To: module design team
Subject: kick-off, extending side brush drive for the robot vacuum

Our vacuums leave dust in corners and along skirting, because the side brush stops at the robot's edge. The floor-care group needs a drive module that turns a side brush and also moves it out past the body and back. Volume is 500,000 a year.

Performance
- Move the brush axis at least 45 mm, in 1 s or less each way.
- Sweep anticlockwise, seen from above, both folded and extended: 45 N mm at 180 rpm or more.
- When extended, give way to an obstacle at 1 N or less at the brush.
- Stay folded with the power off, and tell the host when folded. A broken wire must not read as "folded".

Loads
- 20 N inward on the folded brush end, from furniture.
- 10 N upward under it, from thresholds.
- A brush seized by hair, until the host cuts the current.
- Household dust and hair throughout.

Room
- Fixed part: 60 x 85 mm in plan.
- Overall height: 60 mm, free leads aside.
- Whatever swings or slides out: 20 mm high, brush guarding included.
- Mass: 110 g.

Interfaces
- Brush: 5 g, with a 5 mm hexagon socket and a central M2.5 screw.
- Chassis: a post of 6 mm nominal, made to a minus tolerance, and two M2.5 screw points at one level. From the post these lie 8.1 mm right and 48.4 mm back, and 27.3 mm left and 61.2 mm back.
- Host: one reversible motor output from a 14.4 V battery, with 2.4 W for steady sweeping, and 3.3 V, ground and one signal line. All of it comes through one five-way plug of 1.25 mm pitch. Motor noise must be kept off these leads.

We assemble in house and have our own toolroom. Our suppliers cover plastics, rubber, castings, forgings, presswork, springs, turned and milled parts, powder metal, extrusions, electronics and standard components.

## Design

Heights are from the lowest point of the module, plan positions from the arm's pivot.

**1. A swinging arm, with the motor left behind**

A slide with 45 mm of stroke needs a drive that lengthens with it, and its rails lie open to hair. An arm needs only a shaft through its pivot. At 54 mm long and swinging 60°, it moves the brush 2 × 54 × sin 30° = 54 mm.

The motor is a bought 12 V brushed type, 32 mm across and 22.8 mm tall without its front shaft. On the arm it would break the 20 mm height limit by itself, and its leads would flex at every swing. Above the pivot, its 9 mm shaft must end over the pivot shaft's upper bush at 34.5 mm, so its top comes to 34.5 + 9 + 22.8 = 66 mm, against 60 allowed. It therefore stands 37 mm behind the pivot, and the module is 52.5 mm high.

**2. A ratio between two limits**

The motor gives 2.5 N mm at 5,800 rpm. I assume 90 % efficiency in the case and 70 % in the arm.
- Torque needs at least 45 / (2.5 × 0.63) = 28.6 : 1.
- Speed allows at most 5,800 / 180 = 32.2 : 1.

I choose 28.9 : 1, with 19.3 in the case and 1.5 in the arm. Two equal case stages would need 61-tooth wheels at module 0.5, with a pitch radius of 15.3 mm. The chassis post's bore begins 14.6 mm from the pivot, so that wheel would run into it. Three stages, 14:37, 14:34 and 14:42, keep the drum round the pivot to 25.6 mm.

**3. Three idlers, so that drag hardly moves the arm**

With two idlers the brush turns against the pivot shaft. Drag and drive then add up on the arm: 45 + 45/1.5 = 75 N mm inward, without friction. The spring would have to beat that, so an obstacle would meet 1.4 N or more whenever the bristles run free. That breaks the 1 N limit. With three, they subtract and leave at most 15 N mm inward.

A seized brush stalls the shaft at 14 × 19.3 × 0.9 = 243 N mm, which is 34 N on the 24-tooth arm pinion. At module 0.6 and a form factor of 0.32, the 20-tooth idlers see 44 MPa over 4 mm of face, and 59 MPa over the pinion's 3 mm. So the idler on the pinion is glass-filled nylon. The pinion is steel, because the 2.1 mm square that drives it peaks near 60 MPa. Acetal and nylon alternate from there on.

**4. Out by spring, in by a reverse pulse**

The host has one motor output. If motor direction simply chose the arm's position, the brush would sweep backwards in one of them. Instead:
- A torsion spring swings the arm out. It gives 22 N mm fully out, which beats the 15 N mm of drag, and 36 N mm at the inner stop. That is 0.4 to 0.67 N at the brush. The 0.7 mm wire sees 36 / 0.0337 = 1,070 MPa.
- A one-way roller clutch on the pivot shaft runs free while sweeping. In reverse it locks and turns a zinc carrier, which pushes a dog on the arm's hub and folds the arm 14° past home. It is rated at 340 N mm, against 243 from the stalled motor.
- An obstacle moves the dog away from the carrier, so a knock leaves the latch alone, unless a seized brush turns the shaft with the arm.

**5. A push-push latch holds home without power**

A 1 mm spring-wire link runs in a heart-shaped groove of the carrier. One pulse latches the arm and the next releases it. A leaf keeps the link down in the groove.

If hair seizes the brush at home, motor and spring pull together: (243 + 34) / 7.8 = 35.5 N on the link's tip. At 2.3 mm of lever that is 830 MPa in the wire, so it is hard 301 stainless.

**6. The pivot shaft does not carry the arm**

The arm hangs on an acetal hub with a 13.8 mm journal in the case floor. The hub's flange rests on that floor, and the arm's top runs 0.2 mm under a thrust ring. A 10 N lift puts about 30 N on the ring, and an estimated 40 N where the ring is interrupted.

A 20 N knock gives 1,080 N mm. A block of the case, hanging in the arm's well, meets butts at a mean radius of 9.8 mm: 110 N over 2.3 × 2.3 mm, or 21 MPa.

The shaft is hardened 100Cr6, because the clutch's rollers run on it. It floats 0.3 mm between two bronze bushes.

**7. Keeping hair off the brush spindle**

The stainless spindle has a 5 mm hexagon and an M2.5 thread, and runs in two bronze bushes. A 30.6 mm guard ring, an inner barrier ring and a felt washer stand between the bristles and the lower bush.

**8. Five leads, none in the arm**

Red and black go to a board on the motor, with chokes against noise. Three leads enter the gearbox through an open notch in its seam, so a finished harness can be laid in. They serve a Hall switch over a magnet in the arm. Both boards are still drawn bare: the chokes and the Hall switch must be added to the model. Low means home, so a broken lead reads "not home", provided the host's input has its own pull-up.

**Making, at 500,000 a year**
- Case halves (PC-ABS), arm shell and cover (ABS), hub and plastic gears: injection moulded. The housings have 1.4 mm general walls and 1° of general draft.
- Bumper (TPU), pivot wheel and output gear: moulded onto the shell, the shaft and the spindle.
- Arm pinion and three bushes: pressed and sintered.
- Carrier: zinc die casting, with the clutch seat and land reamed in line.
- Shaft and spindle: cold headed. The shaft is then hardened and ground.
- Link and spring: formed wire. Leaf and aluminium trim cap: stamped. Dust washer: cut felt. Both circuit boards: FR4, etched and reflowed.
- Bought: motor, clutch, tip bush, magnet, five 2 mm pins, ten thread-forming screws, two M2.5 screws and the plug.

**Assembly**
1. Fit the gear pins, sensor board with its leads, hub, carrier, link and leaf in the lower case.
2. Add the two compound gears, then push the shaft with its wheel down through the clutch.
3. Fit the tip bush, motor, motor pinion and motor board to the upper case.
4. Close the case with four screws from below and solder the motor leads.
5. Turn it over. With the hub latched at home, lay the spring on the stop and wind its other leg into the hub's slot.
6. Fit the cap, magnet, upper spindle bush and idler pins to the arm shell. Set it on the hub's dowel holes and drive two screws.
7. Fit the arm's gears and spindle, grease them, and fix the cover, with its bush and felt washer, with four screws.

For service, the cover's screws open the arm's gears without disturbing the spring. Release the latch first.

**Check against the brief**
- Travel: met, 54 mm.
- Time: about 0.6 s each way, (74 + 14) / 150, if the host holds the shaft to 150°/s. To be tested.
- Sweep: 201 rpm, met. Torque is 45.5 N mm at the assumed efficiency, with almost no margin. To be tested.
- Power: not shown. 12 V × 0.2 A = 2.4 W is the limit itself, and 1.17 A at the 14 N mm stall makes 0.21 A here, plus most of the no-load current. To be measured; if power or torque fails, the ratio must rise toward 32.2 : 1.
- Giving way: 0.67 N at most from the spring, for an inward push square to the arm; friction to be tested. Missed for a push along the arm or outward against its stop, neither of which can fold it, and while a seized brush stalls the motor, which adds 243 / 54 = 4.5 N until the host cuts the current. Before release, the floor-care group must settle whether the robot can fold the arm before moving the way it points or the way it folds, and how soon the host cuts the current in a stall.
- Folded without power: met by the latch, with 34 / 7.8 = 4.4 N on its link. Home signal: 23 mT estimated, 12 needed. To be tested, also with each lead broken.
- 20 N knock: the stop faces stand it, at 21 MPa against about 40 for ABS. The joint between shell and hub carries up to 130 N and is to be tested.
- 10 N lift: to be tested at the hub's screws.
- Seized brush: the link's 830 MPa stays below the 1,400 that bends it, and the arm teeth's 44 and 59 MPa below about 65 for acetal and 100 for filled nylon. The link's post and the second gear's 14-tooth pinion, with 243 / 10.5 = 23 N, are to be worked out, and all tested.
- Room: met. Fixed part 51 × 75 mm, height 52.5 mm, arm 17.2 mm, or 19.4 mm with the lug that runs in the case's lower edge.
- Mass: about 90 g estimated, met.
- Brush and plug: met by size, but the 5 mm hexagon is drawn without play and needs a minus tolerance. Chassis: the positions match, but the M2.5 holes lie up to 67 mm from the post, so the fit is to be tested. Holes of 2.6 mm would leave a play of 0.05 mm each way, too little for a moulding of that length. Both are therefore 2.9 mm, the medium clearance size for M2.5, which leaves 0.2 mm. The ring's bore is 6.0 mm at its narrow end, so it relies on the post's minus tolerance.
- Motor noise, dust and hair: to be tested.

Still open:
- The clutch depends on the host's speed limit. Held to 150°/s, the rotor meets the stop with an estimated 250 N mm. A faster pulse could pass 340. The floor-care group must confirm the limit, and the carrier's 0.7 mm wall be shown stiff enough for that rating, or a larger clutch fitted.
- Pulling a latched arm outward with 8 N puts 60 N on the link, about 1,400 MPa, and bends it. It needs thicker wire in a wider groove.

Trade-offs I accept:
- If power fails while the arm is out, it stays out and yields to what it meets.
- Nothing senses the outer end.

design.py (build123d, millimetres) builds the pieces and their assembly, and ends with product, the parts list, where each made piece names the folder of its shop programs. Its other words: bodies: what moves as one, the first standing still; joins: how the copies of a body hold; joints: a tree, each at 0 in the pose drawn; stops: copies that meet at the end of a range; loops: pins that close a linkage; couples: gears, screws, belts and cables; followers: pushed along until they touch; springs: their two ends; cables: drawn only; order: each copy with the way it comes from, and how far; show: about six seconds of the product at work; stands: false if it is held, hung or bolted down; mounted: what a wall, door or bench holds; pushed: stays until it is moved on; bends: pressed aside as the other moves; part_of: the larger machine; yearly: how many are made in a year; spec: the ratings, loads, sizes and flows of such a product; drives: what moves each axis; tools: tool points with their payload. Part 1 of 2:

FILE: design.py
"""Extending side brush drive module of a robot vacuum.

One motor drives three gear stages in the black case, a shaft through the arm's pivot, and four meshes along
the arm to the brush spindle. Running forward it sweeps anticlockwise, with the arm at home or out, and a roller
clutch on the shaft runs free. A spring swings the arm out, and a push-push latch holds it at home. A short pulse
in reverse locks the clutch and carries the arm just past home: one pulse latches it, and the next lets it go.
"""

import math
from functools import cache

from build123d import *


def polar(radius, angle, about=(0, 0)):
    return (about[0] + radius * math.cos(math.radians(angle)), about[1] + radius * math.sin(math.radians(angle)))


def bearing(start, end):
    """The direction from one point to another, in degrees."""
    return math.degrees(math.atan2(end[1] - start[1], end[0] - start[0]))


def crossing(a, from_a, b, from_b):
    """The point at these distances from a and b, on the right of the line from a to b."""
    span = math.dist(a, b)
    corner = math.acos((from_a**2 + span**2 - from_b**2) / (2 * from_a * span))
    return polar(from_a, bearing(a, b) - math.degrees(corner), a)


# Mouldings
WALL = 1.4
RIB = 1.0
DRAFT, RIB_DRAFT = 1.0, 0.6
LIP_HEIGHT, LIP_PLAY = 0.8, 0.1
LEAD_IN = 0.3
OUTPUT_PRESS, BUSH_PRESS, PIN_PRESS = 0.05, 0.03, 0.02  # interference: a bush stretches its seat by about 0.5 %
RUN = 0.2  # play of a moulded bore on what it runs on

# Gears: 20 degrees, 19.3 : 1 in the case and 28.9 : 1 in all
MODULE, ARM_MODULE, PRESSURE_ANGLE, BACKLASH, SHIFT = 0.5, 0.6, 20, 0.1, 0.3
FACE, ARM_FACE, WEB, ROOT_ROUND = 3.0, 4.0, 1.6, 0.3
LONG_TIP = 0.1  # of the wheels that run on a small pinion: contact ratio 1.1 with the centres 0.3 too far apart
PINION_TEETH, FIRST_TEETH, SECOND_TEETH, WHEEL_TEETH = 14, 37, 34, 42
# A jammed brush puts 34 N on the arm's teeth: 44 MPa in the acetal idler, and 59 in the glass-filled one on the pinion
ARM_PINION_TEETH, IDLER_TEETH, OUTPUT_TEETH = 24, 20, 36
CASE_RATIO = FIRST_TEETH * SECOND_TEETH * WHEEL_TEETH / PINION_TEETH**3
ARM_RATIO = OUTPUT_TEETH / ARM_PINION_TEETH


def centres(teeth, other_teeth, module=MODULE):
    return module * (teeth + other_teeth) / 2


# Axes in the case
PIVOT = (0, 0)
MOTOR = (-2, 37)
SECOND = polar(centres(PINION_TEETH, WHEEL_TEETH), 76)
FIRST = crossing(MOTOR, centres(PINION_TEETH, FIRST_TEETH), SECOND, centres(PINION_TEETH, SECOND_TEETH))

# Axes in the arm, whose tip points to -x
# With three idlers the brush turns as the pivot shaft does, so only a third of its drag acts on the swing.
IDLERS = [(-centres(ARM_PINION_TEETH, IDLER_TEETH, ARM_MODULE) - k * ARM_MODULE * IDLER_TEETH, 0) for k in range(3)]
BRUSH = (IDLERS[-1][0] - centres(IDLER_TEETH, OUTPUT_TEETH, ARM_MODULE), 0)
ARM_ANGLE, HOME_ANGLE, SWING, OVER_TRAVEL = -19, -47, 60, 14

# Screws and pins
SCREW_D, SCREW_HEAD_D, SCREW_HEAD_H = 2.0, 3.8, 1.66
PILOT_D, CLEAR_D, COUNTERBORE_D, BOSS_D = 1.6, 2.3, 4.2, 4.6
SHORT_SCREW, LONG_SCREW = 6, 10
PIN_D, PIN_SEAT_D, PIN_BOSS_D = 2.0, 2.05, 3.9
IDLER_PIN, FIRST_PIN, SECOND_PIN = 8, 10, 14
IDLER_PIN_Z, FIRST_PIN_Z, SECOND_PIN_Z = 6.9, 19.4, 21.0

# Motor, 500 size
MOTOR_RPM, MOTOR_RATED, MOTOR_STALL = 5800, 0.0025, 0.014  # N m
CASE_EFFICIENCY, ARM_EFFICIENCY = 0.9, 0.7  # three meshes; four meshes, the bushes and the free clutch
MOTOR_Z, MOTOR_TURN = 29.7, 18
CAN_D, CAN_H, CAN_WALL, MOTOR_H = 32, 16.3, 0.8, 19.5
MOTOR_PILOT_D, MOTOR_PILOT_H, MOTOR_SHAFT_D, MOTOR_SHAFT_OUT = 6.2, 1.9, 2.0, 9
MOTOR_HOLES, MOTOR_SCREW_D, MOTOR_SCREW = 22, 2.5, 4
REAR_BOSS_D, REAR_BOSS_H = 7.6, 3.0
TERMINAL_AT, TERMINAL_POST_D, TERMINAL_W, TERMINAL_T, TERMINAL_H = (9.3, -0.8), 4.0, 2.0, 0.4, 2.0
CRIMP_ANGLES, SLIT_ANGLE = (9, 76, 114), 39
COMMUTATOR_D, CARBON_END, CARBON_Z = 5, 5, (CAN_H - 1, CAN_H + 0.8)

# Motor board
BOARD_D, BOARD_FLAT, BOARD_T = 29.4, 12.4, 1.2
TERMINAL_PAD = (TERMINAL_AT[0] - 0.3, TERMINAL_AT[1] + 3.9)
LEAD_PADS = [(4.6, -9.6), (-5.6, -9.2)]  # red, black
BOARD_BORE, TERMINAL_HOLE, ADHESIVE_OFFSET = 8.0, 4.3, 2.1
MARK_HOLE, MARK_HOLE_D = (10.8, -5.2), 2.0  # shows the motor's polarity dot

# Case
CASE_BOTTOM, SPLIT, DECK, CUP_RIM = 18.2, 26.5, 34.2, 37.1
FLOOR, CEILING, CUP_UNDERSIDE = CASE_BOTTOM + WALL, DECK - WALL, MOTOR_Z - 1.5
DRUM_R, SECOND_LOBE_R, FIRST_LOBE_R, CUP_R = 12.8, 11.6, 12.0, 17.6
WAIST_R, DECK_EDGE = 2.6, 0.6
CUP_SLOT_ANGLE, CUP_SLOT_W, CUP_SLOT_FLARE = 163, 2.6, 1.6
POST_D, POST_TOP, POST_FLATS, POST_FLAT_ANGLE = 6.4, 40.2, 5.4, 48
PIN_CAP_D, PIN_CAP_TOP = 4.4, 36.1
DIMPLE_AT, DIMPLE_D = (4.6, -6), 3.2
SCALLOP_AT, SCALLOP_D, SCALLOP_DEPTH = polar(15.6, -56), 8.6, 1.2
PANEL_FROM, PANEL_TO = 178, 243
FRONT_BOSS, RIGHT_BOSS, REAR_BOSS = (-0.4, -15.1), (14.5, 5.3), (19, 36.7)
LEFT_BOSS = crossing(FIRST, FIRST_LOBE_R + WAIST_R, PIVOT, DRUM_R + WAIST_R)
BOSS_ROOTS = {FRONT_BOSS: (-0.4, -11), RIGHT_BOSS: (10, 6), LEFT_BOSS: (-6, 12), REAR_BOSS: (13, 36.7)}
BOSS_TOP, BOSS_BOTTOM, SCREW_SEAT = 32.2, 20.8, 21.6
FIN_SPAN, FIN_REACH, LEFT_FIN_REACH, FIN_T = 6.2, 16.4, 11.4, 1.3  # thick enough to fill
RING_AT, RING_D, RING_BORE = (16.5, -6.2), 9.4, 6.0  # takes a 6 mm post of the chassis
HOOK_AT, HOOK_R, HOOK_BOTTOM, HOOK_TOP = (-19.5, 24), 3.7, 23.5, 29.9
EAR_D, EAR_HOLE, EAR_T, REAR_EAR_D, REAR_EAR_T = 5.6, 2.9, 1.5, 5.0, 2.4
RIGHT_EAR, REAR_EAR, EAR_RIB = (24.6, 42.2), polar(20, 116, MOTOR), ((-12.6, 49.9), (-13.8, 51.4))
EAR_ROOM_D = 5.5  # the wall is hollowed above and below the rear ear for an M2.5 pan head and its boss
BOX = [(12, 32), (21.4, 32), (25.6, 38.2), (21.5, 39.9), (19.2, 46.4), (12, 46.4)]
BOX_HOLLOW = [(11, 33.3), (20.7, 33.3), (23.6, 37.6), (20.4, 38.9), (18.3, 45.1), (11, 45.1)]
BOX_BOTTOM, BOX_OPEN_TO = 12.5, 17.7
BOX_DIMPLE_AT, BOX_DIMPLE_D = (20.2, 33.4), 1.4
LEAD_NOTCH_ANGLE, LEAD_NOTCH_W, LEAD_NOTCH_Z, FENCE_R = 39, 2.2, SPLIT - 2, 7
TRAY_NOSE = (14.6, -13.7)
TRAY = [(TRAY_NOSE, 1.5), ((15.7, -9.4), 4.6), ((6.7, -0.2), 16.2), ((16.6, 11.2), 2), ((10, 9), 2), ((10, -6), 2)]
TRAY_TOP, TRAY_FLOOR, SKIRT_BOTTOM, SKIRT_FROM, SKIRT_TO = 24.5, BOSS_BOTTOM + WALL, 11.4, 13.7, -8
TRAY_APRON = [(2, -12), (5.5, -13.6), (11, -12.8), (14.2, -14.2), (13, -3)]
TRAY_CELLS = [[(17.4, 1.6), (21.2, 1.6), (20.6, 4.8), (17.8, 4.8)], [(17.8, 6.1), (20.2, 6.1), (17.6, 11.4), (16.6, 11.4), (16.6, 8.6)]]
WING = [(-14, 26), (-10, 45), (-15, 50.8), (-20.5, 53), (-21, 33)]
WING_TOP = 22.1
PEG_ROOT, PEG_TIP, PEG_W, PEG_TOP = (-12.5, 22), (-18.5, 16.4), 3.2, 21.6

# Arm: each outline is a belt round these circles
COVER_BOTTOM, ARM_SPLIT, SHOULDER, ARM_TOP, SECTOR_TOP = 5.9, 7.2, 13.8, 16.4, 17.2
ARM_CEILING, CHAMFER_W = ARM_TOP - 1.5, 3.5
ARM = [(BRUSH, 16.4), ((-43.5, 73.1), 90), ((-22, -10.3), 5), ((-3, -5), 5), ((-3, 7.5), 5), ((-16, 11.9), 5)]
SECTOR = [(PIVOT, 14.2), ((-19.5, 9.2), 4), ((-11.5, -1), 16), ((-14.3, -7.8), 10.6)]
LOBE, LOBE_TOP = [((-18.6, 16.6), 3.2), ((-18.6, 12), 3.2), ((-9, 10.4), 3.2)], 12
FLANK_STEP, FLANK_EDGE, POCKET_MOUTH = -36, 1.3, (-19.4, -15.8)
SECTOR_POCKET = [((-21.2, 5.4), 0.8), ((-16.5, 11), 0.8), ((-19.6, 11.4), 0.8), ((-22.2, 9.6), 0.8)]
CAP_D, CAP_T = 20.4, 0.4
BUMPER_T, BUMPER_TOP, BUMPER_FROM, BUMPER_TO, BUMPER_RUN_OUT = 1.3, 11.8, -65.5, 4.4, 1.2
GUARD_D = 30.6
ARM_SCREWS = [(-39, 11.7), (-39, -11.9), (-9.8, 10.2), (-10.5, -11.8)]
ARM_SCREW_Z, COVER_BOSS_TOP, SHELL_BOSS_BOTTOM = 7.6, 8.5, 11.9
LUG_ANGLE, LUG_SPAN, LUG_IN, LUG_OUT, LUG_TOP = 241.5, 8, 11.8, 13.5, 19.4
WINDOW_FROM, WINDOW_TO, NUB_SPAN = 166, 260, 6

# Swing bearing. The hub's flange lies on the case's floor and the arm's top under the case's thrust ring:
# these two take the arm's tipping moment, with 40 N at most, and the pivot shaft none of it.
WELL_R, WELL_FLOOR, WELL_UNDERSIDE = 11.3, 14.1, 12.1
STOP_ANGLE, STOP_SPAN, STOP_R, BUTT_SPAN = 132, 34, 8.6, 20  # 21 MPa on their faces with 20 N on the arm's tip
JOURNAL_D, FLANGE_D, FLANGE_TOP, THRUST_RING_R, SWING_PLAY = 13.8, 20.2, FLOOR + WALL, 12.2, 0.2
HUB_BOLT_R, HUB_SCREW_Z, DOWEL_D, DOWEL_H, DOWEL_PLAY = 4.9, 12.9, 2.0, 1.6, 0.1
HUB_SCREWS, HUB_DOWELS = [[polar(HUB_BOLT_R, angle + side) for side in (0, 180)] for angle in (90, 0)]
HUB_CORES = [polar(HUB_BOLT_R, side + angle) for side in (0, 180) for angle in (-45, 0, 45)]

# Gear levels, bushes and pivot shaft
ARM_GEAR_Z, FIRST_Z, SECOND_Z, MOTOR_PINION_Z, WHEEL_Z = 7.7, 21.2, 24.6, 20.8, 28.1
FIRST_H, SECOND_H, MOTOR_PINION_H = 6.85, 7.6, 4.0
END_PLAY, MOTOR_PINION_PRESS = 0.1, 0.06
BUSH_WALL, BUSH_H, BUSH_PLAY, TIP_BUSH_D = 1.5, 3.0, 0.05, 4.0
SHAFT_D, CLUTCH_SEAT_D, SHAFT_TIP_D, SHAFT_Z, SHAFT_TOP, SHAFT_EDGE = 3.0, 4.0, 2.0, 7.9, 39.4, 0.2
KNURL_D, PINION_SQUARE, SQUARE_PLAY = 3.5, 2.1, 0.12
PINION_SHOULDER, BUSH_SHOULDER, KNURL_TOP = ARM_GEAR_Z + FACE + 0.05, WELL_FLOOR + BUSH_H, WHEEL_Z + FACE + END_PLAY
TIP_BUSH_Z = KNURL_TOP + 0.3  # the shaft floats between its two bushes; at the top, the wheel's teeth are 0.6 clear

# Clutch carrier, in the arm's frame. It pushes the hub's dog inward and holds it against the spring.
ROLLER_CLUTCH_D, ROLLER_CLUTCH_H, CUP_ROUND, CAGE_PLAY = 8.0, 6.0, 0.6, 0.06  # HF0406: 340 N mm, and the stalled motor gives 243
CARRIER_Z, CARRIER_HUB_D, CARRIER_LAND, LAND_PLAY = FLANGE_TOP + END_PLAY, 9.4, 0.8, 0.03
CAM_R, CAM_T, CAM_FROM, CAM_TO, DOG_SPAN, DOG_R = 10.0, 1.9, 140, 245, 22, 6.2

# Push-push latch. The link's tip runs in a heart-shaped groove of the carrier, and holds it against
# the spring, and against the stalled motor too when hair seizes the spindle.
LINK_POST, LINK_POST_D, LINK_L, LINK_WIRE, LINK_BEND, LINK_LEG, LINK_Z = polar(11.9, 119), 3.0, 9.4, 1.0, 2.0, 4.8, 24.7
GROOVE_W, GROOVE_DEPTH, LINK_ROOM = LINK_WIRE + RUN, 1.2, 2.0
LINK_TIP = LINK_Z - (CARRIER_Z + CAM_T - GROOVE_DEPTH) - END_PLAY / 2
WAY_IN, FIRST_TURN_R, NOTCH_R, WAY_OUT = 5.7, 6.8, 7.8, 8.8
GROOVE_END = -OVER_TRAVEL - 2
HEART = [  # the tip's way: the carrier's turn from home, and the radius at which the tip then stands
    (SWING + 1, WAY_IN), (-5, WAY_IN), (-11, FIRST_TURN_R), (GROOVE_END, FIRST_TURN_R),  # first pulse
    (-5.5, FIRST_TURN_R), (0, NOTCH_R),  # the spring draws the notch onto the tip
    (-5, NOTCH_R), (-10, WAY_OUT), (GROOVE_END, WAY_OUT),  # second pulse
    (8, WAY_OUT), (34, WAY_IN),  # the spring swings the arm out
]
# The leaf presses the link down with 1.1 N, so that it moves only where the groove leads it
LEAF_T, LEAF_W, LEAF_BEND, LEAF_ANGLE, LEAF_FREE = 0.15, 3.4, 0.8, -68, 5
LEAF_KNEE, LEAF_SLOPE, LEAF_TOE, LEAF_DROP = 2.6, 12, 1.4, 1.2
LEAF_SHIN = (SPLIT - LEAF_T - LINK_Z - LINK_WIRE / 2 + 0.05) / math.sin(math.radians(LEAF_SLOPE))

# Return spring. It swings the arm out, and stiffens by 0.2 N mm a degree:
# 22 N mm fully out, which is 0.4 N at the brush, and 36 N mm (1100 MPa) at the inner stop.
SPRING_WIRE, SPRING_R, SPRING_PITCH, SPRING_TURNS, SPRING_BEND, SPRING_LEG = 0.7, 7.8, 0.75, 4.05, 1.4, 1.5
SPRING_PRELOAD = 110  # degrees, fully out
SPRING_Z = WELL_FLOOR + SPRING_WIRE / 2 + 0.1
# Its upper leg lies on the flank of the case's stop, and its lower leg in a slot of the hub
SPRING_END_ANGLE = STOP_ANGLE + STOP_SPAN / 2 - bearing(PIVOT, (SPRING_R + SPRING_BEND + SPRING_LEG, SPRING_BEND - SPRING_WIRE / 2))
SPRING_ANGLE = SPRING_END_ANGLE - ARM_ANGLE - 360 * SPRING_TURNS % 360

# Brush output: 5 mm hexagon with an M2.5 thread
SPINDLE_D, SPINDLE_Z, SPINDLE_H, HEX_FLATS, HEX_H = 6.0, 0.2, 14.4, 5.0, 3.0
BRUSH_THREAD, BRUSH_THREAD_DEPTH, BRUSH_DRILL, BRUSH_DRILL_DEPTH = 2.5, 5.0, 2.05, 7.0
SPINDLE_PLAY = 0.06
DUST_D, DUST_BORE, DUST_Z, FELT_T = 12.0, 5.8, 3.5, 1.0  # the felt only wipes the spindle
OUTPUT_BUSH_Z, OUTPUT_SEAT_D = COVER_BOSS_TOP - BUSH_H, SPINDLE_D + 2 * BUSH_WALL - OUTPUT_PRESS

# Home sensor: a Hall switch inside the case. At home it sees 23 mT from the arm's magnet, and needs 12.
MAGNET_AT, MAGNET_D, MAGNET_H, MAGNET_TOP = (-32, 12.8), 4.0, 3.0, ARM_TOP - 0.9
SENSOR_AT = polar(math.hypot(*MAGNET_AT), bearing(PIVOT, MAGNET_AT) + HOME_ANGLE)
SENSOR_FROM, SENSOR_TO, SENSOR_W, SENSOR_T, SENSOR_Z, SENSOR_ANGLE = -2.8, 14, 6.6, 0.8, FLOOR - 0.4, 82
SENSOR_POST, SENSOR_POST_D = (7.4, 0), 2.6
SENSOR_PADS = [(11.8, y) for y in (-1.8, 0, 1.8)]

# Harness
LEAD_D, PLUG_PITCH, PLUG_W, PLUG_T, PLUG_H = 0.8, 1.25, 8.0, 3.2, 4.2
PLUG_WAYS = [PLUG_PITCH * (k - 2) for k in range(5)]
PLUG_AT, PLUG_TILT = (20.7, 35.0, 48.6), (-32, 0, -8)

ARM_FRAME = Rot(0, 0, ARM_ANGLE)
MOTOR_FRAME = Location((*MOTOR, MOTOR_Z), (0, 0, MOTOR_TURN))
BOARD_FRAME = MOTOR_FRAME * Pos(0, 0, MOTOR_H)
SENSOR_FRAME = Location((*SENSOR_AT, SENSOR_Z), (0, 0, SENSOR_ANGLE))
LEAF_FRAME = Location((*LEFT_BOSS, 0), (0, 0, LEAF_ANGLE))
PLUG_FRAME = Location(PLUG_AT, PLUG_TILT)
ON_BASE = (Align.CENTER, Align.CENTER, Align.MIN)


def spot(frame, x, y, z=0):
    """A point of a frame, in the product."""
    return tuple((frame * Pos(x, y, z)).position)


# ---------------------------------------------------------------- outlines and features


def disc(at, diameter):
    with BuildSketch() as sketch:
        with Locations(at):
            Circle(diameter / 2)
    return sketch.sketch


def polygon(corners):
    with BuildSketch() as sketch:
        Polygon(*corners, align=None)
    return sketch.sketch


def patch(x0, y0, x1, y1):
    return polygon([(x0, y0), (x1, y0), (x1, y1), (x0, y1)])


def fan(inner, outer, start, end, about=PIVOT):
    """A part of a ring, between two angles."""
    with BuildSketch() as sketch:
        with BuildLine():
            rim = CenterArc(about, outer, start, end - start)
            bore = CenterArc(about, inner, start, end - start)
            Line(rim @ 0, bore @ 0)
            Line(rim @ 1, bore @ 1)
        make_face()
    return sketch.sketch


def belt(circles, inset=0.0):
    """The outline of a belt that runs anticlockwise round circles (centre, radius)."""
    circles = [(centre, radius - inset) for centre, radius in circles]
    pairs = list(zip(circles, circles[1:] + circles[:1]))
    normals = [bearing(a, b) - math.degrees(math.acos((ra - rb) / math.dist(a, b))) for (a, ra), (b, rb) in pairs]
    with BuildSketch() as sketch:
        with BuildLine():
            for k, ((a, ra), (b, rb)) in enumerate(pairs):
                CenterArc(a, ra, normals[k - 1], (normals[k] - normals[k - 1]) % 360)
                Line(polar(ra, normals[k], a), polar(rb, normals[k], b))
        make_face()
    return sketch.sketch


def bar(start, end, width):
    return belt([(start, width / 2), (end, width / 2)])


def flatted(diameter, across, angle=0):
    """A circle with two flats."""
    with BuildSketch() as sketch:
        Circle(diameter / 2)
        Rectangle(across, 2 * diameter, rotation=angle, mode=Mode.INTERSECT)
    return sketch.sketch


def case_outline(inset=0.0, cup=CUP_R):
    """Drum, two gear lobes and motor cup, with a hollow blend between each and the next."""
    lobes = [(PIVOT, DRUM_R, 1.5), (SECOND, SECOND_LOBE_R, 1.4), (MOTOR, cup, 1.4), (FIRST, FIRST_LOBE_R, WAIST_R)]
    pairs = list(zip(lobes, lobes[1:] + lobes[:1]))
    blends = [crossing(a, ra + blend, b, rb + blend) for (a, ra, blend), (b, rb, _) in pairs]
    with BuildSketch() as sketch:
        with BuildLine():
            for k, ((a, ra, blend), (b, _, _)) in enumerate(pairs):
                start, end = bearing(a, blends[k - 1]), bearing(a, blends[k])
                CenterArc(a, ra - inset, start, (end - start) % 360)
                start, end = bearing(blends[k], b), bearing(blends[k], a)
                CenterArc(blends[k], blend + inset, start, (end - start) % 360)
        make_face()
    return sketch.sketch


def arm_outline(inset=0.0):
    return belt(ARM, inset) + belt(SECTOR, inset) + belt(LOBE, inset)


def sensor_outline(gap=0.0):
    return patch(SENSOR_FROM - gap, -SENSOR_W / 2 - gap, SENSOR_TO + gap, SENSOR_W / 2 + gap)


def prism(sketch, bottom, top, mode=Mode.ADD):
    return extrude(sketch.moved(Pos(0, 0, bottom)), amount=top - bottom, dir=(0, 0, 1), mode=mode)


def drafted(sketch, wide, narrow, mode=Mode.ADD, draft=DRAFT):
    """Extrudes a sketch from the height where it is drawn to another, up or down, narrowing by the draft."""
    for face in sketch.faces():
        upward = face if face.normal_at().Z > 0 else -face
        solid = Solid.extrude_taper(upward, (0, 0, abs(narrow - wide)), draft)
        add((solid if narrow > wide else solid.mirror(Plane.XY)).moved(Pos(0, 0, wide)), mode=mode)


def boss(at, diameter, wide, narrow, mode=Mode.ADD, draft=DRAFT):
    """A round drafted boss or pocket, with that diameter at the first height."""
    height = abs(narrow - wide)
    radii = (diameter / 2, diameter / 2 - height * math.tan(math.radians(draft)))
    with Locations((*at, min(wide, narrow))):
        Cone(*(radii if narrow > wide else radii[::-1]), height, align=ON_BASE, mode=mode)


def bore(at, diameter, mouth, end, lead_in=0.0):
    """A straight hole from the height of its mouth to another."""
    prism(disc(at, diameter), min(mouth, end), max(mouth, end), Mode.SUBTRACT)
    if lead_in:
        boss(at, diameter + 2 * lead_in, mouth, mouth + math.copysign(1.5 * lead_in, end - mouth), Mode.SUBTRACT, 45)


def cored(at, diameter, mouth, end, lead_in=0.0):
    """A deep hole, with the draft of its core pin; it has that diameter half way down."""
    at_mouth = diameter + abs(end - mouth) * math.tan(math.radians(RIB_DRAFT))
    boss(at, at_mouth, mouth, end, Mode.SUBTRACT, RIB_DRAFT)
    if lead_in:
        boss(at, at_mouth + 2 * lead_in, mouth, mouth + math.copysign(1.5 * lead_in, end - mouth), Mode.SUBTRACT, 45)


def top_edges(part):
    return part.faces().sort_by(Axis.Z)[-1].outer_wire().edges()


def bottom_edges(part):
    return part.faces().sort_by(Axis.Z)[0].outer_wire().edges()


def ring(outside, inside, height):
    with BuildPart() as part:
        Cylinder(outside / 2, height, align=ON_BASE)
        Hole(inside / 2)
    return part.part


# ---------------------------------------------------------------- case


@cache
def make_upper_case():
    with BuildPart() as room:
        drafted(case_outline(WALL), SPLIT, CEILING)
        boss(MOTOR, 2 * CUP_R, DECK, CUP_UNDERSIDE, Mode.SUBTRACT)
        boss(SCALLOP_AT, SCALLOP_D + 2 * RIB, DECK, DECK - SCALLOP_DEPTH - RIB, Mode.SUBTRACT)
    with BuildPart() as post:
        drafted(flatted(POST_D, POST_FLATS, POST_FLAT_ANGLE), DECK, POST_TOP)
        chamfer(top_edges(post), LEAD_IN)
    with BuildPart() as pin_cap:
        boss(SECOND, PIN_CAP_D, DECK, PIN_CAP_TOP, draft=3)
        fillet(top_edges(pin_cap), 0.4)
    with BuildPart() as cup:
        boss(MOTOR, 2 * CUP_R, SPLIT, CUP_RIM)
        fillet(top_edges(cup), 0.4)
    with BuildPart() as part:
        # Deck over the gears, and the motor cup
        drafted(case_outline(cup=CUP_R - 0.8), SPLIT, DECK)
        fillet(top_edges(part), DECK_EDGE)
        add([cup.part, post.part, pin_cap.part])
        drafted(fan(DRUM_R - RIB, DRUM_R + 0.2, PANEL_FROM, PANEL_TO), SPLIT, DECK - 1)
        # Screw bosses, and the ring ear with its tie to the right boss
        for at, root in BOSS_ROOTS.items():
            drafted(bar(at, root, BOSS_D), SPLIT, BOSS_TOP)
        drafted(belt([(RING_AT, RING_D / 2), ((10.5, -1.5), 1), ((8.2, -8.4), 1)]), SPLIT, BOSS_TOP - 0.1)
        drafted(bar((15.7, 4), (17.2, -2.5), RIB + 0.2), SPLIT, BOSS_TOP - 0.4)
        prism(polygon([(11, -3), (17, -3), (15.5, 4), (11, 4)]), SPLIT, SPLIT + WALL)
        # Cable hook and its keeper
        hook = fan(HOOK_R - RIB - 0.1, HOOK_R, 172, 365, HOOK_AT)
        drafted(hook, SPLIT, HOOK_TOP)
        drafted(hook, SPLIT, HOOK_BOTTOM)
        drafted(belt([((-18.4, 28.4), 1), ((-15, 23.4), 1), ((-14, 29), 1)]), SPLIT, HOOK_TOP + 1.5)
        # Gear room, and the rebate for the lower case's lip
        add(room.part, mode=Mode.SUBTRACT)
        rebate = case_outline(WALL / 2) - disc(REAR_EAR, EAR_ROOM_D + 2 * RIB)
        prism(rebate, SPLIT, SPLIT + LIP_HEIGHT + LIP_PLAY, Mode.SUBTRACT)
        # Motor seat
        boss(MOTOR, CAN_D + 0.5, CUP_RIM, MOTOR_Z, Mode.SUBTRACT)
        with BuildSketch(Plane((*MOTOR, 0), x_dir=polar(1, CUP_SLOT_ANGLE + 90), z_dir=polar(1, CUP_SLOT_ANGLE))):
            half, foot = CUP_SLOT_W / 2, MOTOR_Z + 0.4
            Polygon((-half, foot), (half, foot), (half + 0.2, CUP_RIM), (-half - CUP_SLOT_FLARE, CUP_RIM), align=None)
        extrude(amount=CUP_R + 1, mode=Mode.SUBTRACT)
        bore(MOTOR, MOTOR_PILOT_D + 0.1, MOTOR_Z, CUP_UNDERSIDE, LEAD_IN)
        for side in (0, 180):
            bore(polar(MOTOR_HOLES / 2, MOTOR_TURN + side, MOTOR), MOTOR_SCREW_D + 0.3, MOTOR_Z, CUP_UNDERSIDE)
        # Seats of the pins and the pivot shaft
        bore(FIRST, PIN_SEAT_D, CUP_UNDERSIDE, MOTOR_Z, LEAD_IN / 2)
        boss(SECOND, PIN_BOSS_D, CEILING, SECOND_Z + SECOND_H + 0.2)
        bore(SECOND, PIN_SEAT_D, SECOND_Z + SECOND_H + 0.2, SECOND_PIN_Z + SECOND_PIN + 0.2, LEAD_IN)
        boss(PIVOT, TIP_BUSH_D + 2 * WALL, CEILING, TIP_BUSH_Z)
        bore(PIVOT, TIP_BUSH_D - PIN_PRESS, TIP_BUSH_Z, TIP_BUSH_Z + BUSH_H, LEAD_IN)
        cored(PIVOT, SHAFT_TIP_D + 2 * RUN, TIP_BUSH_Z + BUSH_H, POST_TOP)
        boss(PIVOT, SHAFT_TIP_D + 1, POST_TOP, POST_TOP - 0.6, Mode.SUBTRACT, 45)
        # The post that keeps the sensor board in its seat
        boss(spot(SENSOR_FRAME, *SENSOR_POST)[:2], SENSOR_POST_D, CUP_UNDERSIDE, SENSOR_Z + SENSOR_T + END_PLAY)
        # Holes and recesses of the outside
        boss(REAR_EAR, EAR_ROOM_D + 0.22, CUP_RIM, SPLIT, Mode.SUBTRACT, RIB_DRAFT)
        for at in BOSS_ROOTS:
            cored(at, PILOT_D, SPLIT, BOSS_TOP, LEAD_IN)
            boss(at, PILOT_D + 0.6, BOSS_TOP, BOSS_TOP - 1.2, Mode.SUBTRACT, 3)
        boss(RING_AT, RING_BORE + 0.2, BOSS_TOP, SPLIT, Mode.SUBTRACT)
        boss(polar(DRUM_R + 0.5, -35), 1.3, SPLIT, BOSS_TOP - 1.6, Mode.SUBTRACT)
        boss(DIMPLE_AT, DIMPLE_D, DECK, DECK - 0.4, Mode.SUBTRACT, 15)
        boss(SCALLOP_AT, SCALLOP_D, DECK, DECK - SCALLOP_DEPTH, Mode.SUBTRACT, 10)
    return part.part


def tray_pockets():
    """The tray is open toward the front; ribs split off two cells beside the right boss."""
    mouth = polygon([(5, -16), (SKIRT_FROM, -16), (SKIRT_FROM, TRAY_NOSE[1]), TRAY_NOSE, (14, -4), (5, -4)])
    return belt(TRAY, 1.2) + mouth - disc(PIVOT, 2 * DRUM_R - 1) - patch(5, 0.3, 25, 15) + [polygon(cell) for cell in TRAY_CELLS]


def leaf_bed():
    return bar(PIVOT, (LEAF_KNEE + 2, 0), LEAF_W + RUN).moved(LEAF_FRAME)


def leaf_pit():
    """The part of the bed over which the leaf slopes down into the case."""
    return leaf_bed() & patch(LEAF_KNEE - 0.3, -LEAF_W, LEAF_KNEE + 5, LEAF_W).moved(LEAF_FRAME)


def window_nub():
    return fan(DRUM_R - RIB, LUG_OUT, WINDOW_FROM - NUB_SPAN, WINDOW_FROM)


def lead_notch():
    return bar(*(polar(CUP_R + reach, LEAD_NOTCH_ANGLE, MOTOR) for reach in (-3, 0)), LEAD_NOTCH_W)


@cache
def make_lower_case():
    with BuildPart() as tray:
        drafted(belt(TRAY), TRAY_TOP, SKIRT_BOTTOM, draft=RIB_DRAFT)
        beside_skirt = belt(TRAY, WALL) + patch(0, SKIRT_TO, 25, 15) + patch(0, -18, SKIRT_FROM, 0) + patch(*TRAY_NOSE, 0, 0)
        drafted(beside_skirt, SKIRT_BOTTOM, BOSS_BOTTOM, Mode.SUBTRACT, RIB_DRAFT)
        drafted(tray_pockets(), TRAY_TOP, TRAY_FLOOR, Mode.SUBTRACT)
        prism(polygon(TRAY_APRON), BOSS_BOTTOM, TRAY_FLOOR)
        bore(RING_AT, RING_BORE, TRAY_FLOOR, BOSS_BOTTOM)
    with BuildPart() as box:
        drafted(polygon(BOX), SPLIT, BOX_BOTTOM, draft=RIB_DRAFT)
        drafted(polygon(BOX_HOLLOW), BOX_BOTTOM, SPLIT - EAR_T, Mode.SUBTRACT, RIB_DRAFT)
        drafted(patch(0, 25, BOX_OPEN_TO, 55), BOX_BOTTOM, CASE_BOTTOM, Mode.SUBTRACT, 3)
        prism(belt([(RIGHT_EAR, EAR_D / 2), ((19, 43), 2), ((22.2, 38.2), 2)]), SPLIT - EAR_T, SPLIT)
    with BuildPart() as wing:
        drafted(polygon(WING), WING_TOP, CASE_BOTTOM)
        with BuildSketch(Plane.YZ):
            Polygon((45, CASE_BOTTOM), (54, CASE_BOTTOM), (54, WING_TOP - RIB), align=None)
        extrude(amount=-25, mode=Mode.SUBTRACT)
        drafted(polygon([(-19.4, 44), (-16.8, 49.8), (-19.4, 51.2)]), WING_TOP, WING_TOP - 0.5, Mode.SUBTRACT)
    with BuildPart() as part:
        # Tub, with the tray, lead box, wing, peg and ear round it
        drafted(case_outline(), SPLIT, CASE_BOTTOM)
        add([tray.part, box.part, wing.part])
        drafted(fan(DRUM_R - RIB, DRUM_R + 0.15, -80, 15), TRAY_FLOOR - 0.5, SPLIT)
        drafted(bar(PEG_ROOT, PEG_TIP, PEG_W), PEG_TOP, CASE_BOTTOM)
        drafted(bar(PEG_ROOT, polar(2.5, bearing(PEG_ROOT, PEG_TIP), PEG_ROOT), PEG_W), PEG_TOP, SPLIT)
        prism(belt([(REAR_EAR, REAR_EAR_D / 2), (EAR_RIB[1], 0.8), (EAR_RIB[0], 0.8), ((-6, 52.5), 1)]), SPLIT - REAR_EAR_T, SPLIT)
        drafted(bar(*EAR_RIB, RIB + 0.2), SPLIT - REAR_EAR_T, CASE_BOTTOM + WALL, draft=RIB_DRAFT)
        # Screw bosses; fins guard the heads of the front and the left screw
        for at, root in BOSS_ROOTS.items():
            drafted(bar(at, root, BOSS_D + 0.2), SPLIT, SCREW_SEAT)
        drafted(bar(RIGHT_BOSS, BOSS_ROOTS[RIGHT_BOSS], BOSS_D + 0.3), TRAY_TOP, SPLIT)
        x, y = FRONT_BOSS
        drafted(patch(x - FIN_SPAN / 2, y, x + FIN_SPAN / 2, -11.5), SPLIT, SCREW_SEAT)
        for side in (-1, 1):
            fin = x + side * FIN_SPAN / 2
            drafted(patch(fin - FIN_T / 2, -FIN_REACH, fin + FIN_T / 2, -11.5), SPLIT, CASE_BOTTOM, draft=RIB_DRAFT)
            fin = LEFT_BOSS[1] + side * FIN_SPAN / 2
            drafted(patch(-LEFT_FIN_REACH, fin - FIN_T / 2, -7, fin + FIN_T / 2), SPLIT, CASE_BOTTOM, draft=RIB_DRAFT)
        drafted(patch(-LEFT_FIN_REACH, LEFT_BOSS[1] - FIN_SPAN / 2, -6, LEFT_BOSS[1] + FIN_SPAN / 2), SPLIT, SCREW_SEAT)
        # Web beside the leaf's bed; lip, which stops short of the rear ear and the leaf; and gear room
        drafted(patch(-LEFT_FIN_REACH + 0.2, 4, -8, LEFT_BOSS[1] - FIN_SPAN / 2), SPLIT, SPLIT - LEAF_DROP - WALL)
        lip = case_outline(WALL / 2 + LIP_PLAY / 2) - disc(REAR_EAR, EAR_ROOM_D + 3.6) - disc(LEFT_BOSS, 3 * BOSS_D)
        prism(lip, SPLIT, SPLIT + LIP_HEIGHT)
        drafted(case_outline(WALL), SPLIT + LIP_HEIGHT, FLOOR, Mode.SUBTRACT)
        prism(fan(DRUM_R - 0.3, DRUM_R + 1, PANEL_FROM, PANEL_TO), SPLIT - 0.6, SPLIT, Mode.SUBTRACT)
        # Swing bearing: the hub's bore, and the thrust ring over the arm
        boss(PIVOT, JOURNAL_D + RUN, FLOOR, CASE_BOTTOM, Mode.SUBTRACT, RIB_DRAFT)
        boss(PIVOT, JOURNAL_D + RUN + 2 * LEAD_IN, FLOOR, FLOOR - 1.5 * LEAD_IN, Mode.SUBTRACT, 45)
        prism(fan(WELL_R - 0.4, THRUST_RING_R, WINDOW_TO + 3, WINDOW_FROM + 357), SECTOR_TOP + SWING_PLAY, CASE_BOTTOM)
        # The stop, which hangs in the arm's well
        stop = fan(STOP_R, WELL_R - 0.3, STOP_ANGLE - STOP_SPAN / 2, STOP_ANGLE + STOP_SPAN / 2)
        drafted(stop, CASE_BOTTOM, WELL_FLOOR + 0.5, draft=RIB_DRAFT)
        # The window in which the arm's lug runs, with a nub at its end
        prism(fan(LUG_IN - WALL, DRUM_R - RIB, WINDOW_FROM - 6, WINDOW_TO + 6), FLOOR, LUG_TOP + WALL)
        prism(window_nub(), CASE_BOTTOM, LUG_TOP + WALL)
        fin_notch = patch(x - FIN_SPAN / 2 - FIN_T, -LUG_OUT - 0.3, x - (FIN_SPAN - FIN_T) / 2, -LUG_IN)
        prism(fan(LUG_IN - 0.3, LUG_OUT + 0.3, WINDOW_FROM, WINDOW_TO) + fin_notch, CASE_BOTTOM, LUG_TOP + 0.3, Mode.SUBTRACT)
        # Seats of the gear pins
        for at, gear_z, pin_z in ((FIRST, FIRST_Z, FIRST_PIN_Z), (SECOND, SECOND_Z, SECOND_PIN_Z)):
            boss(at, PIN_BOSS_D, FLOOR, gear_z - END_PLAY, draft=RIB_DRAFT)
            bore(at, PIN_D - PIN_PRESS, gear_z - END_PLAY, pin_z, LEAD_IN / 2)
        # Post and room of the latch link, and the leaf's bed, where the left screw clamps it between the halves
        boss(LINK_POST, LINK_POST_D, FLOOR, CARRIER_Z + CAM_T, draft=RIB_DRAFT)
        drafted(bar(LINK_POST, link_tip(WAY_OUT), LINK_ROOM), SPLIT, CARRIER_Z + CAM_T, Mode.SUBTRACT)
        bore(LINK_POST, GROOVE_W, CARRIER_Z + CAM_T, LINK_Z - LINK_LEG, LEAD_IN)
        prism(leaf_bed(), SPLIT - LEAF_T, SPLIT, Mode.SUBTRACT)
        prism(leaf_pit(), SPLIT - LEAF_DROP, SPLIT, Mode.SUBTRACT)
        # Seat of the sensor board; its leads are laid in an open notch, and behind a fence round the pinion
        prism(sensor_outline(RUN / 2).moved(SENSOR_FRAME), 0, FLOOR - SENSOR_Z, Mode.SUBTRACT)
        prism(lead_notch(), LEAD_NOTCH_Z, SPLIT + LIP_HEIGHT, Mode.SUBTRACT)
        drafted(fan(FENCE_R - WALL, FENCE_R, 0, 150, MOTOR), FLOOR, SPLIT - 1, draft=RIB_DRAFT)
        # Holes
        for at in BOSS_ROOTS:
            cored(at, CLEAR_D, BOSS_BOTTOM, SPLIT)
        bore(RIGHT_BOSS, COUNTERBORE_D, BOSS_BOTTOM, SCREW_SEAT)
        for at in (RIGHT_EAR, REAR_EAR):
            bore(at, EAR_HOLE, SPLIT, SPLIT - REAR_EAR_T)
        boss(REAR_EAR, EAR_ROOM_D + 0.12, CASE_BOTTOM, SPLIT - REAR_EAR_T, Mode.SUBTRACT, RIB_DRAFT)
        bore(BOX_DIMPLE_AT, BOX_DIMPLE_D, SPLIT, SPLIT - 0.5)
    return part.part


# ---------------------------------------------------------------- arm

CHAMFER_ANGLE = math.degrees(math.atan2(CHAMFER_W, ARM_TOP - SHOULDER))


def drawn_in(z):
    """How far the draft has moved the arm's flank at that height."""
    return (z - ARM_SPLIT) * math.tan(math.radians(DRAFT))


@cache
def arm_body():
    """The outside of the arm shell: a chamfered blade, and the raised sector at its root.
    The inner flank has a smaller chamfer from a step onward, and carries a low lobe."""
    with BuildPart() as sector:
        drafted(belt(SECTOR), ARM_SPLIT, SECTOR_TOP)
        fillet(top_edges(sector), 0.3)
    with BuildPart() as lobe:
        drafted(belt(LOBE), ARM_SPLIT, LOBE_TOP)
        fillet(top_edges(lobe), 0.5)
    with BuildPart() as flank:
        drafted(belt(ARM, drawn_in(SHOULDER)) & patch(FLANK_STEP, 8, -9, 20), SHOULDER, ARM_TOP)
        chamfer(top_edges(flank), FLANK_EDGE)
    with BuildPart() as part:
        drafted(belt(ARM), ARM_SPLIT, SHOULDER)
        drafted(belt(ARM, drawn_in(SHOULDER)), SHOULDER, ARM_TOP, draft=CHAMFER_ANGLE)
        add([sector.part, lobe.part, flank.part])
    return part.part


@cache
def make_arm_shell():
    inner_shoulder = SHOULDER - 0.7
    with BuildPart() as dowel:
        prism(disc(PIVOT, DOWEL_D), WELL_FLOOR, WELL_FLOOR + DOWEL_H)
        chamfer(top_edges(dowel), LEAD_IN)
    with BuildPart() as part:
        add(arm_body())
        # Gear room
        drafted(belt(ARM, WALL), ARM_SPLIT, inner_shoulder, Mode.SUBTRACT)
        drafted(belt(ARM, WALL + drawn_in(inner_shoulder)), inner_shoulder, ARM_CEILING, Mode.SUBTRACT, CHAMFER_ANGLE)
        drafted(belt(SECTOR, WALL), ARM_SPLIT, ARM_CEILING, Mode.SUBTRACT)
        drafted(belt(LOBE, WALL), ARM_SPLIT, LOBE_TOP - WALL, Mode.SUBTRACT)
        behind_flank = belt(ARM, WALL + drawn_in(inner_shoulder)) & patch(FLANK_STEP + WALL, 8, -12, 20)
        drafted(behind_flank, inner_shoulder, ARM_CEILING, Mode.SUBTRACT, 8)
        # Bosses for the idler pins; the well cuts into the first, so that the case's stop passes it
        for at in IDLERS:
            boss(at, BOSS_D, ARM_CEILING, SHELL_BOSS_BOTTOM)
        # Well of the return spring; the hub stands on its floor, on two dowels, and is screwed from below
        boss(PIVOT, 2 * (WELL_R + WALL) + 0.6, ARM_CEILING, WELL_UNDERSIDE)
        boss(PIVOT, 2 * WELL_R, SECTOR_TOP, WELL_FLOOR, Mode.SUBTRACT)
        with Locations(*HUB_DOWELS):
            add(dowel.part)
        bore(PIVOT, SHAFT_D + 2 * LEAD_IN, WELL_FLOOR, WELL_UNDERSIDE, LEAD_IN)
        for at in HUB_SCREWS:
            bore(at, COUNTERBORE_D, WELL_UNDERSIDE, HUB_SCREW_Z)
            bore(at, CLEAR_D, HUB_SCREW_Z, WELL_FLOOR)
        # The two butts that meet the case's stop
        at_home = STOP_ANGLE - HOME_ANGLE
        for start in (at_home + STOP_SPAN / 2 + OVER_TRAVEL, at_home - STOP_SPAN / 2 - SWING - BUTT_SPAN):
            drafted(fan(STOP_R, WELL_R + 0.2, start, start + BUTT_SPAN), WELL_FLOOR, SECTOR_TOP - 0.3, draft=RIB_DRAFT)
        # Lug, with its low rib
        prism(fan(LUG_IN, LUG_OUT, LUG_ANGLE - LUG_SPAN / 2, LUG_ANGLE + LUG_SPAN / 2), SECTOR_TOP, LUG_TOP)
        prism(fan(LUG_OUT - RIB, LUG_OUT, LUG_ANGLE - 38, LUG_ANGLE), SECTOR_TOP, CASE_BOTTOM - 0.3)
        # Seats of the idler pins, and bosses for the output bush, the screws and the magnet
        for at in IDLERS:
            bore(at, PIN_D - PIN_PRESS, SHELL_BOSS_BOTTOM, IDLER_PIN_Z + IDLER_PIN, LEAD_IN)
        boss(BRUSH, OUTPUT_SEAT_D + 2 * WALL, ARM_CEILING, SHELL_BOSS_BOTTOM)
        bore(BRUSH, OUTPUT_SEAT_D, SHELL_BOSS_BOTTOM, ARM_CEILING, LEAD_IN)
        for at in ARM_SCREWS:
            boss(at, BOSS_D - 0.4, ARM_CEILING + 0.3, COVER_BOSS_TOP)
            cored(at, PILOT_D, COVER_BOSS_TOP, ARM_CEILING, LEAD_IN)
        boss(MAGNET_AT, MAGNET_D + 2 * RIB + 0.2, ARM_CEILING, MAGNET_TOP - MAGNET_H)
        bore(MAGNET_AT, MAGNET_D + 0.1, MAGNET_TOP - MAGNET_H, MAGNET_TOP, LEAD_IN)
        # Recess of the trim cap, and the four-cornered pocket in the sector, which opens to the inner flank
        bore(BRUSH, CAP_D + 0.2, ARM_TOP, ARM_TOP - CAP_T)
        left, right = POCKET_MOUTH
        for outline in (belt(SECTOR_POCKET, -1.2), patch(left - 1.2, 10, right + 1.2, 16)):
            drafted(outline, ARM_CEILING + 0.3, WELL_UNDERSIDE + 0.2)
        for outline in (belt(SECTOR_POCKET), patch(left, 11, right, 18)):
            drafted(outline, SECTOR_TOP, WELL_UNDERSIDE + WALL, Mode.SUBTRACT)
    return part.part


@cache
def make_bumper():
    """It runs out toward the arm's tip."""
    (x, y), radius = ARM[0]
    with BuildPart() as part:
        for circles in ([((x + BUMPER_RUN_OUT, y), radius), *ARM[1:]], SECTOR):
            with BuildPart():
                prism(belt(circles, -BUMPER_T), ARM_SPLIT, BUMPER_TOP)
                fillet(edges().filter_by(Plane.XY), BUMPER_T - 0.3)
        with BuildSketch(Plane.XZ.offset(8)):
            with Locations(((BUMPER_FROM + BUMPER_TO) / 2, (ARM_SPLIT + BUMPER_TOP) / 2)):
                RectangleRounded(BUMPER_TO - BUMPER_FROM, BUMPER_TOP - ARM_SPLIT + 0.4, 1.6)
        extrude(amount=15, mode=Mode.INTERSECT)
        add(arm_body(), mode=Mode.SUBTRACT)
    return part.part


@cache
def make_arm_cover():
    with BuildPart() as guard:
        boss(BRUSH, GUARD_D, COVER_BOTTOM, 0, draft=3)
        boss(BRUSH, GUARD_D - 2 * WALL - 0.5, 0, COVER_BOTTOM, Mode.SUBTRACT)
        fillet(bottom_edges(guard), 0.9)
    with BuildPart() as part:
        drafted(arm_outline(), ARM_SPLIT, COVER_BOTTOM, draft=12)
        prism(arm_outline(WALL + LIP_PLAY), ARM_SPLIT, ARM_SPLIT + LIP_HEIGHT)
        prism(arm_outline(WALL + LIP_PLAY + RIB), ARM_SPLIT, ARM_SPLIT + LIP_HEIGHT, Mode.SUBTRACT)
        add(guard.part)
        # Seat of the output bush, and the hair barrier round the dust washer
        boss(BRUSH, OUTPUT_SEAT_D + 2 * WALL, ARM_SPLIT, COVER_BOSS_TOP)
        boss(BRUSH, DUST_D + 0.3 + 2 * RIB, COVER_BOTTOM, DUST_Z - 0.5)
        bore(BRUSH, DUST_D + 0.2, DUST_Z - 0.5, DUST_Z + FELT_T)
        bore(BRUSH, OUTPUT_SEAT_D, COVER_BOSS_TOP, OUTPUT_BUSH_Z, LEAD_IN)
        bore(BRUSH, SPINDLE_D + 0.6, OUTPUT_BUSH_Z, DUST_Z)
        # The pad that keeps the pinion on its square, seats of the idler pins, and sunk screw holes
        boss(PIVOT, BOSS_D + 1, ARM_SPLIT, ARM_GEAR_Z - END_PLAY)
        for at in IDLERS:
            boss(at, BOSS_D, ARM_SPLIT, COVER_BOSS_TOP)
            bore(at, PIN_SEAT_D, COVER_BOSS_TOP, IDLER_PIN_Z - 0.1, LEAD_IN)
        for at in ARM_SCREWS:
            boss(at, COUNTERBORE_D + 1.8, ARM_SPLIT, COVER_BOSS_TOP)
            bore(at, COUNTERBORE_D, COVER_BOTTOM, ARM_SCREW_Z)
            bore(at, CLEAR_D, ARM_SCREW_Z, COVER_BOSS_TOP)
    return part.part


def make_trim_cap():
    with BuildPart() as part:
        Cylinder(CAP_D / 2, CAP_T, align=ON_BASE)
    return part.part


# ---------------------------------------------------------------- gears


def root_radius(teeth, shift=0.0, module=MODULE):
    return module * (teeth / 2 - 1.25 + shift) - (LONG_TIP if shift > 0 else 0)


def tip_radius(teeth, shift=0.0, module=MODULE):
    return module * (teeth / 2 + 1 + shift) + (LONG_TIP if shift < 0 else 0)


def gear_outline(teeth, shift=0.0, module=MODULE):
    """Involute teeth with round roots, the first on +x, each thinned by half of the backlash."""
    alpha, pitch = math.radians(PRESSURE_ANGLE), module * teeth / 2
    root, tip, base = root_radius(teeth, shift, module), tip_radius(teeth, shift, module), pitch * math.cos(alpha)
    foot = root + ROOT_ROUND * module

    def half_tooth(radius):
        pressure = math.acos(min(base / radius, 1))
        at_pitch = (math.pi / 2 + 2 * shift * math.tan(alpha)) / teeth - BACKLASH / (4 * pitch)
        return math.degrees(at_pitch + math.tan(alpha) - alpha - math.tan(pressure) + pressure)

    radii = [foot + (tip - foot) * k / 5 for k in range(6)]
    step = 360 / teeth
    with BuildSketch() as sketch:
        with BuildLine():
            for angle in (k * step for k in range(teeth)):
                Spline(*(polar(r, angle - half_tooth(r)) for r in radii))
                CenterArc((0, 0), tip, angle - half_tooth(tip), 2 * half_tooth(tip))
                flank = Spline(*(polar(r, angle + half_tooth(r)) for r in reversed(radii)))
                ThreePointArc(flank @ 1, polar(root, angle + step / 2), polar(foot, angle + step - half_tooth(foot)))
        make_face()
    return sketch.sketch


def webbed_wheel(teeth, hub_d, shift=0.0):
    """A wheel that is cored from above between its hub and its rim."""
    prism(gear_outline(teeth, shift), 0, FACE)
    prism(disc(PIVOT, 2 * (root_radius(teeth, shift) - WALL)) - disc(PIVOT, hub_d), WEB, FACE, Mode.SUBTRACT)


def arm_wheel(teeth):
    """Its rim is longer than its hub, and hangs down round the cover's boss. Returns the rim's inner diameter."""
    inside = 2 * (root_radius(teeth, module=ARM_MODULE) - WALL)
    prism(gear_outline(teeth, module=ARM_MODULE), 0, ARM_FACE)
    bore(PIVOT, inside, ARM_FACE, FACE)
    return inside


def compound_gear(teeth, height):
    with BuildPart() as part:
        webbed_wheel(teeth, 2 * root_radius(PINION_TEETH, SHIFT) - 1, -SHIFT)
        prism(gear_outline(PINION_TEETH, SHIFT), WEB, height)
        bore(PIVOT, PIN_D + RUN, 0, height, LEAD_IN)
    return part.part


def make_motor_pinion():
    with BuildPart() as part:
        prism(gear_outline(PINION_TEETH, SHIFT), 0, MOTOR_PINION_H)
        bore(PIVOT, MOTOR_SHAFT_D - MOTOR_PINION_PRESS, MOTOR_PINION_H, 0, LEAD_IN)
    return part.part


def make_first_gear():
    return compound_gear(FIRST_TEETH, FIRST_H)


def make_second_gear():
    return compound_gear(SECOND_TEETH, SECOND_H)


def make_pivot_wheel():
    with BuildPart() as part:
        webbed_wheel(WHEEL_TEETH, 7.6, -SHIFT)
        bore(PIVOT, KNURL_D, FACE, 0)
    return part.part


def square_hole():
    with BuildSketch() as sketch:
        RectangleRounded(PINION_SQUARE + SQUARE_PLAY, PINION_SQUARE + SQUARE_PLAY, 0.1)
    return sketch.sketch

def make_arm_pinion():
    """Of steel, as its square sees 57 MPa when the brush stalls."""
    with BuildPart() as part:
        prism(gear_outline(ARM_PINION_TEETH, module=ARM_MODULE), 0, FACE)
        prism(square_hole(), 0, FACE, Mode.SUBTRACT)
    return part.part


def make_inner_idler():
    with BuildPart() as part:
        arm_wheel(IDLER_TEETH)
        bore(PIVOT, PIN_D + RUN, FACE, 0, LEAD_IN)
    return part.part


def make_outer_idler():
    """The inner idler's shape, in the other plastic; one runs on each side of it."""
    return make_inner_idler()


def make_output_gear():
    with BuildPart() as part:
        rim_d = arm_wheel(OUTPUT_TEETH)
        prism(disc(PIVOT, rim_d) - disc(PIVOT, SPINDLE_D + 4), WEB, FACE, Mode.SUBTRACT)
        bore(PIVOT, SPINDLE_D - SPINDLE_PLAY, 0, FACE)
    return part.part


def meshed(driver_at, driver_teeth, driver_turn, at, teeth):
    """The turn at which a gear's gap faces its driver's tooth."""
    line = bearing(driver_at, at)
    return line + 180 + 180 / teeth - (driver_turn - line) * driver_teeth / teeth


FIRST_TURN = meshed(MOTOR, PINION_TEETH, 0, FIRST, FIRST_TEETH)
SECOND_TURN = meshed(FIRST, PINION_TEETH, FIRST_TURN, SECOND, SECOND_TEETH)
SHAFT_TURN = meshed(SECOND, PINION_TEETH, SECOND_TURN, PIVOT, WHEEL_TEETH)
IDLER_TURNS = [meshed(PIVOT, ARM_PINION_TEETH, SHAFT_TURN - ARM_ANGLE, IDLERS[0], IDLER_TEETH)]
for driver, driven in zip(IDLERS, IDLERS[1:]):
    IDLER_TURNS.append(meshed(driver, IDLER_TEETH, IDLER_TURNS[-1], driven, IDLER_TEETH))
OUTPUT_TURN = meshed(IDLERS[-1], IDLER_TEETH, IDLER_TURNS[-1], BRUSH, OUTPUT_TEETH)


# ---------------------------------------------------------------- shafts, swing and latch


def shaft_profile(stock=0.0):
    """Radius and height from the foot up: the square's corners, lower journal, clutch seat, knurl and upper journal."""
    journal, seat, tip, knurl, edge = SHAFT_D / 2, CLUTCH_SEAT_D / 2, SHAFT_TIP_D / 2, KNURL_D / 2, SHAFT_EDGE
    corners = PINION_SQUARE / math.sqrt(2)
    return [
        (0, SHAFT_Z), (corners - 2 * edge, SHAFT_Z), (corners, SHAFT_Z + 2 * edge), (corners, PINION_SHOULDER),
        (journal + stock, PINION_SHOULDER), (journal + stock, BUSH_SHOULDER),
        (seat - edge, BUSH_SHOULDER), (seat + stock, BUSH_SHOULDER + edge + stock), (seat + stock, WHEEL_Z),
        (knurl, WHEEL_Z), (knurl, KNURL_TOP),
        (tip + stock, KNURL_TOP), (tip + stock, SHAFT_TOP - edge - stock), (tip - edge, SHAFT_TOP), (0, SHAFT_TOP),
    ]


def make_pivot_shaft():
    """Its z is the product's. The pivot wheel sits on the knurl, and the arm pinion on the square."""
    with BuildPart() as part:
        with BuildSketch(Plane.XZ):
            Polygon(*shaft_profile(), align=None)
        revolve(axis=Axis.Z)
        with BuildSketch(Plane.XY.offset(SHAFT_Z)):
            Circle(CLUTCH_SEAT_D / 2)
            Rectangle(PINION_SQUARE, PINION_SQUARE, mode=Mode.SUBTRACT)
        extrude(amount=PINION_SHOULDER - SHAFT_Z, mode=Mode.SUBTRACT)
    return part.part


def make_brush_spindle():
    with BuildPart() as part:
        prism(disc(PIVOT, SPINDLE_D - SPINDLE_PLAY), HEX_H, SPINDLE_H)
        chamfer(top_edges(part), LEAD_IN)
        with BuildSketch():
            RegularPolygon(HEX_FLATS / 2, 6, major_radius=False)
        extrude(amount=HEX_H)
        bore(PIVOT, BRUSH_THREAD, 0, BRUSH_THREAD_DEPTH)
        bore(PIVOT, BRUSH_DRILL, 0, BRUSH_DRILL_DEPTH)
    return part.part


def bush(shaft_d, play=0.0):
    """Each chamfer ends in a flat, so that the punches have no feather edge."""
    inside, outside, flat = (shaft_d + play) / 2, shaft_d / 2 + BUSH_WALL, 0.15
    lower_half = [(inside, 0), (outside - flat - LEAD_IN, 0), (outside - flat, LEAD_IN), (outside, LEAD_IN)]
    with BuildPart() as part:
        with BuildSketch(Plane.XZ):
            Polygon(*lower_half, *((r, BUSH_H - z) for r, z in reversed(lower_half)), align=None)
        revolve(axis=Axis.Z)
    return part.part


def make_pivot_bush():
    return bush(SHAFT_D, BUSH_PLAY)


def make_output_bush():
    return bush(SPINDLE_D)


def make_swing_hub():
    """Its z is the product's. It carries the arm, the shaft's lower bush, the spring's lower leg and the dog."""
    bend, face = SPRING_R - SPRING_BEND, SPRING_WIRE / 2 - SPRING_BEND
    end, back = bend - SPRING_LEG - 2 * RUN, face - SPRING_WIRE - 2 * RUN
    slot = polygon([(end, face), (end, back), (SPRING_R, back), (SPRING_R, face + RIB), (bend, face)])
    with BuildPart() as part:
        prism(disc(PIVOT, FLANGE_D), FLOOR, FLANGE_TOP)
        boss(PIVOT, JOURNAL_D, FLOOR, WELL_FLOOR, draft=RIB_DRAFT)
        chamfer(bottom_edges(part), LEAD_IN)
        prism(fan(DOG_R, CAM_R, CAM_FROM - DOG_SPAN, CAM_FROM), FLANGE_TOP, CARRIER_Z + CAM_T)
        bore(PIVOT, SHAFT_D + 2 * BUSH_WALL - BUSH_PRESS, WELL_FLOOR, BUSH_SHOULDER, LEAD_IN / 2)
        boss(PIVOT, CLUTCH_SEAT_D + 3, FLANGE_TOP, BUSH_SHOULDER, Mode.SUBTRACT, 14)
        prism(slot.rotate(Axis.Z, SPRING_ANGLE), WELL_FLOOR, SPRING_Z + SPRING_WIRE, Mode.SUBTRACT)
        for at in HUB_SCREWS:
            cored(at, PILOT_D, WELL_FLOOR, HUB_SCREW_Z + SHORT_SCREW + 0.7, LEAD_IN / 2)
        for at in HUB_DOWELS:
            bore(at, DOWEL_D + DOWEL_PLAY, WELL_FLOOR, WELL_FLOOR + DOWEL_H + LEAD_IN)
        for at in HUB_CORES:
            cored(at, DOWEL_D, FLANGE_TOP, BUSH_SHOULDER)
    return part.part


def link_tip(radius):
    """Where the link's tip stands in the case, at that distance from the pivot."""
    return crossing(LINK_POST, LINK_L, PIVOT, radius)


def heart_groove():
    stations = [(radius, bearing(PIVOT, link_tip(radius)) - HOME_ANGLE - turn) for turn, radius in HEART]
    with BuildSketch() as sketch:
        for (radius, start), (next_radius, end) in zip(stations, stations[1:]):
            if radius == next_radius:
                add(fan(radius - GROOVE_W / 2, radius + GROOVE_W / 2, min(start, end), max(start, end)))
            else:
                add(bar(polar(radius, start), polar(next_radius, end), GROOVE_W))
        with Locations(*(polar(*station) for station, (turn, _) in zip(stations, HEART) if turn in (HEART[0][0], GROOVE_END))):
            Circle(GROOVE_W / 2)
    return sketch.sketch
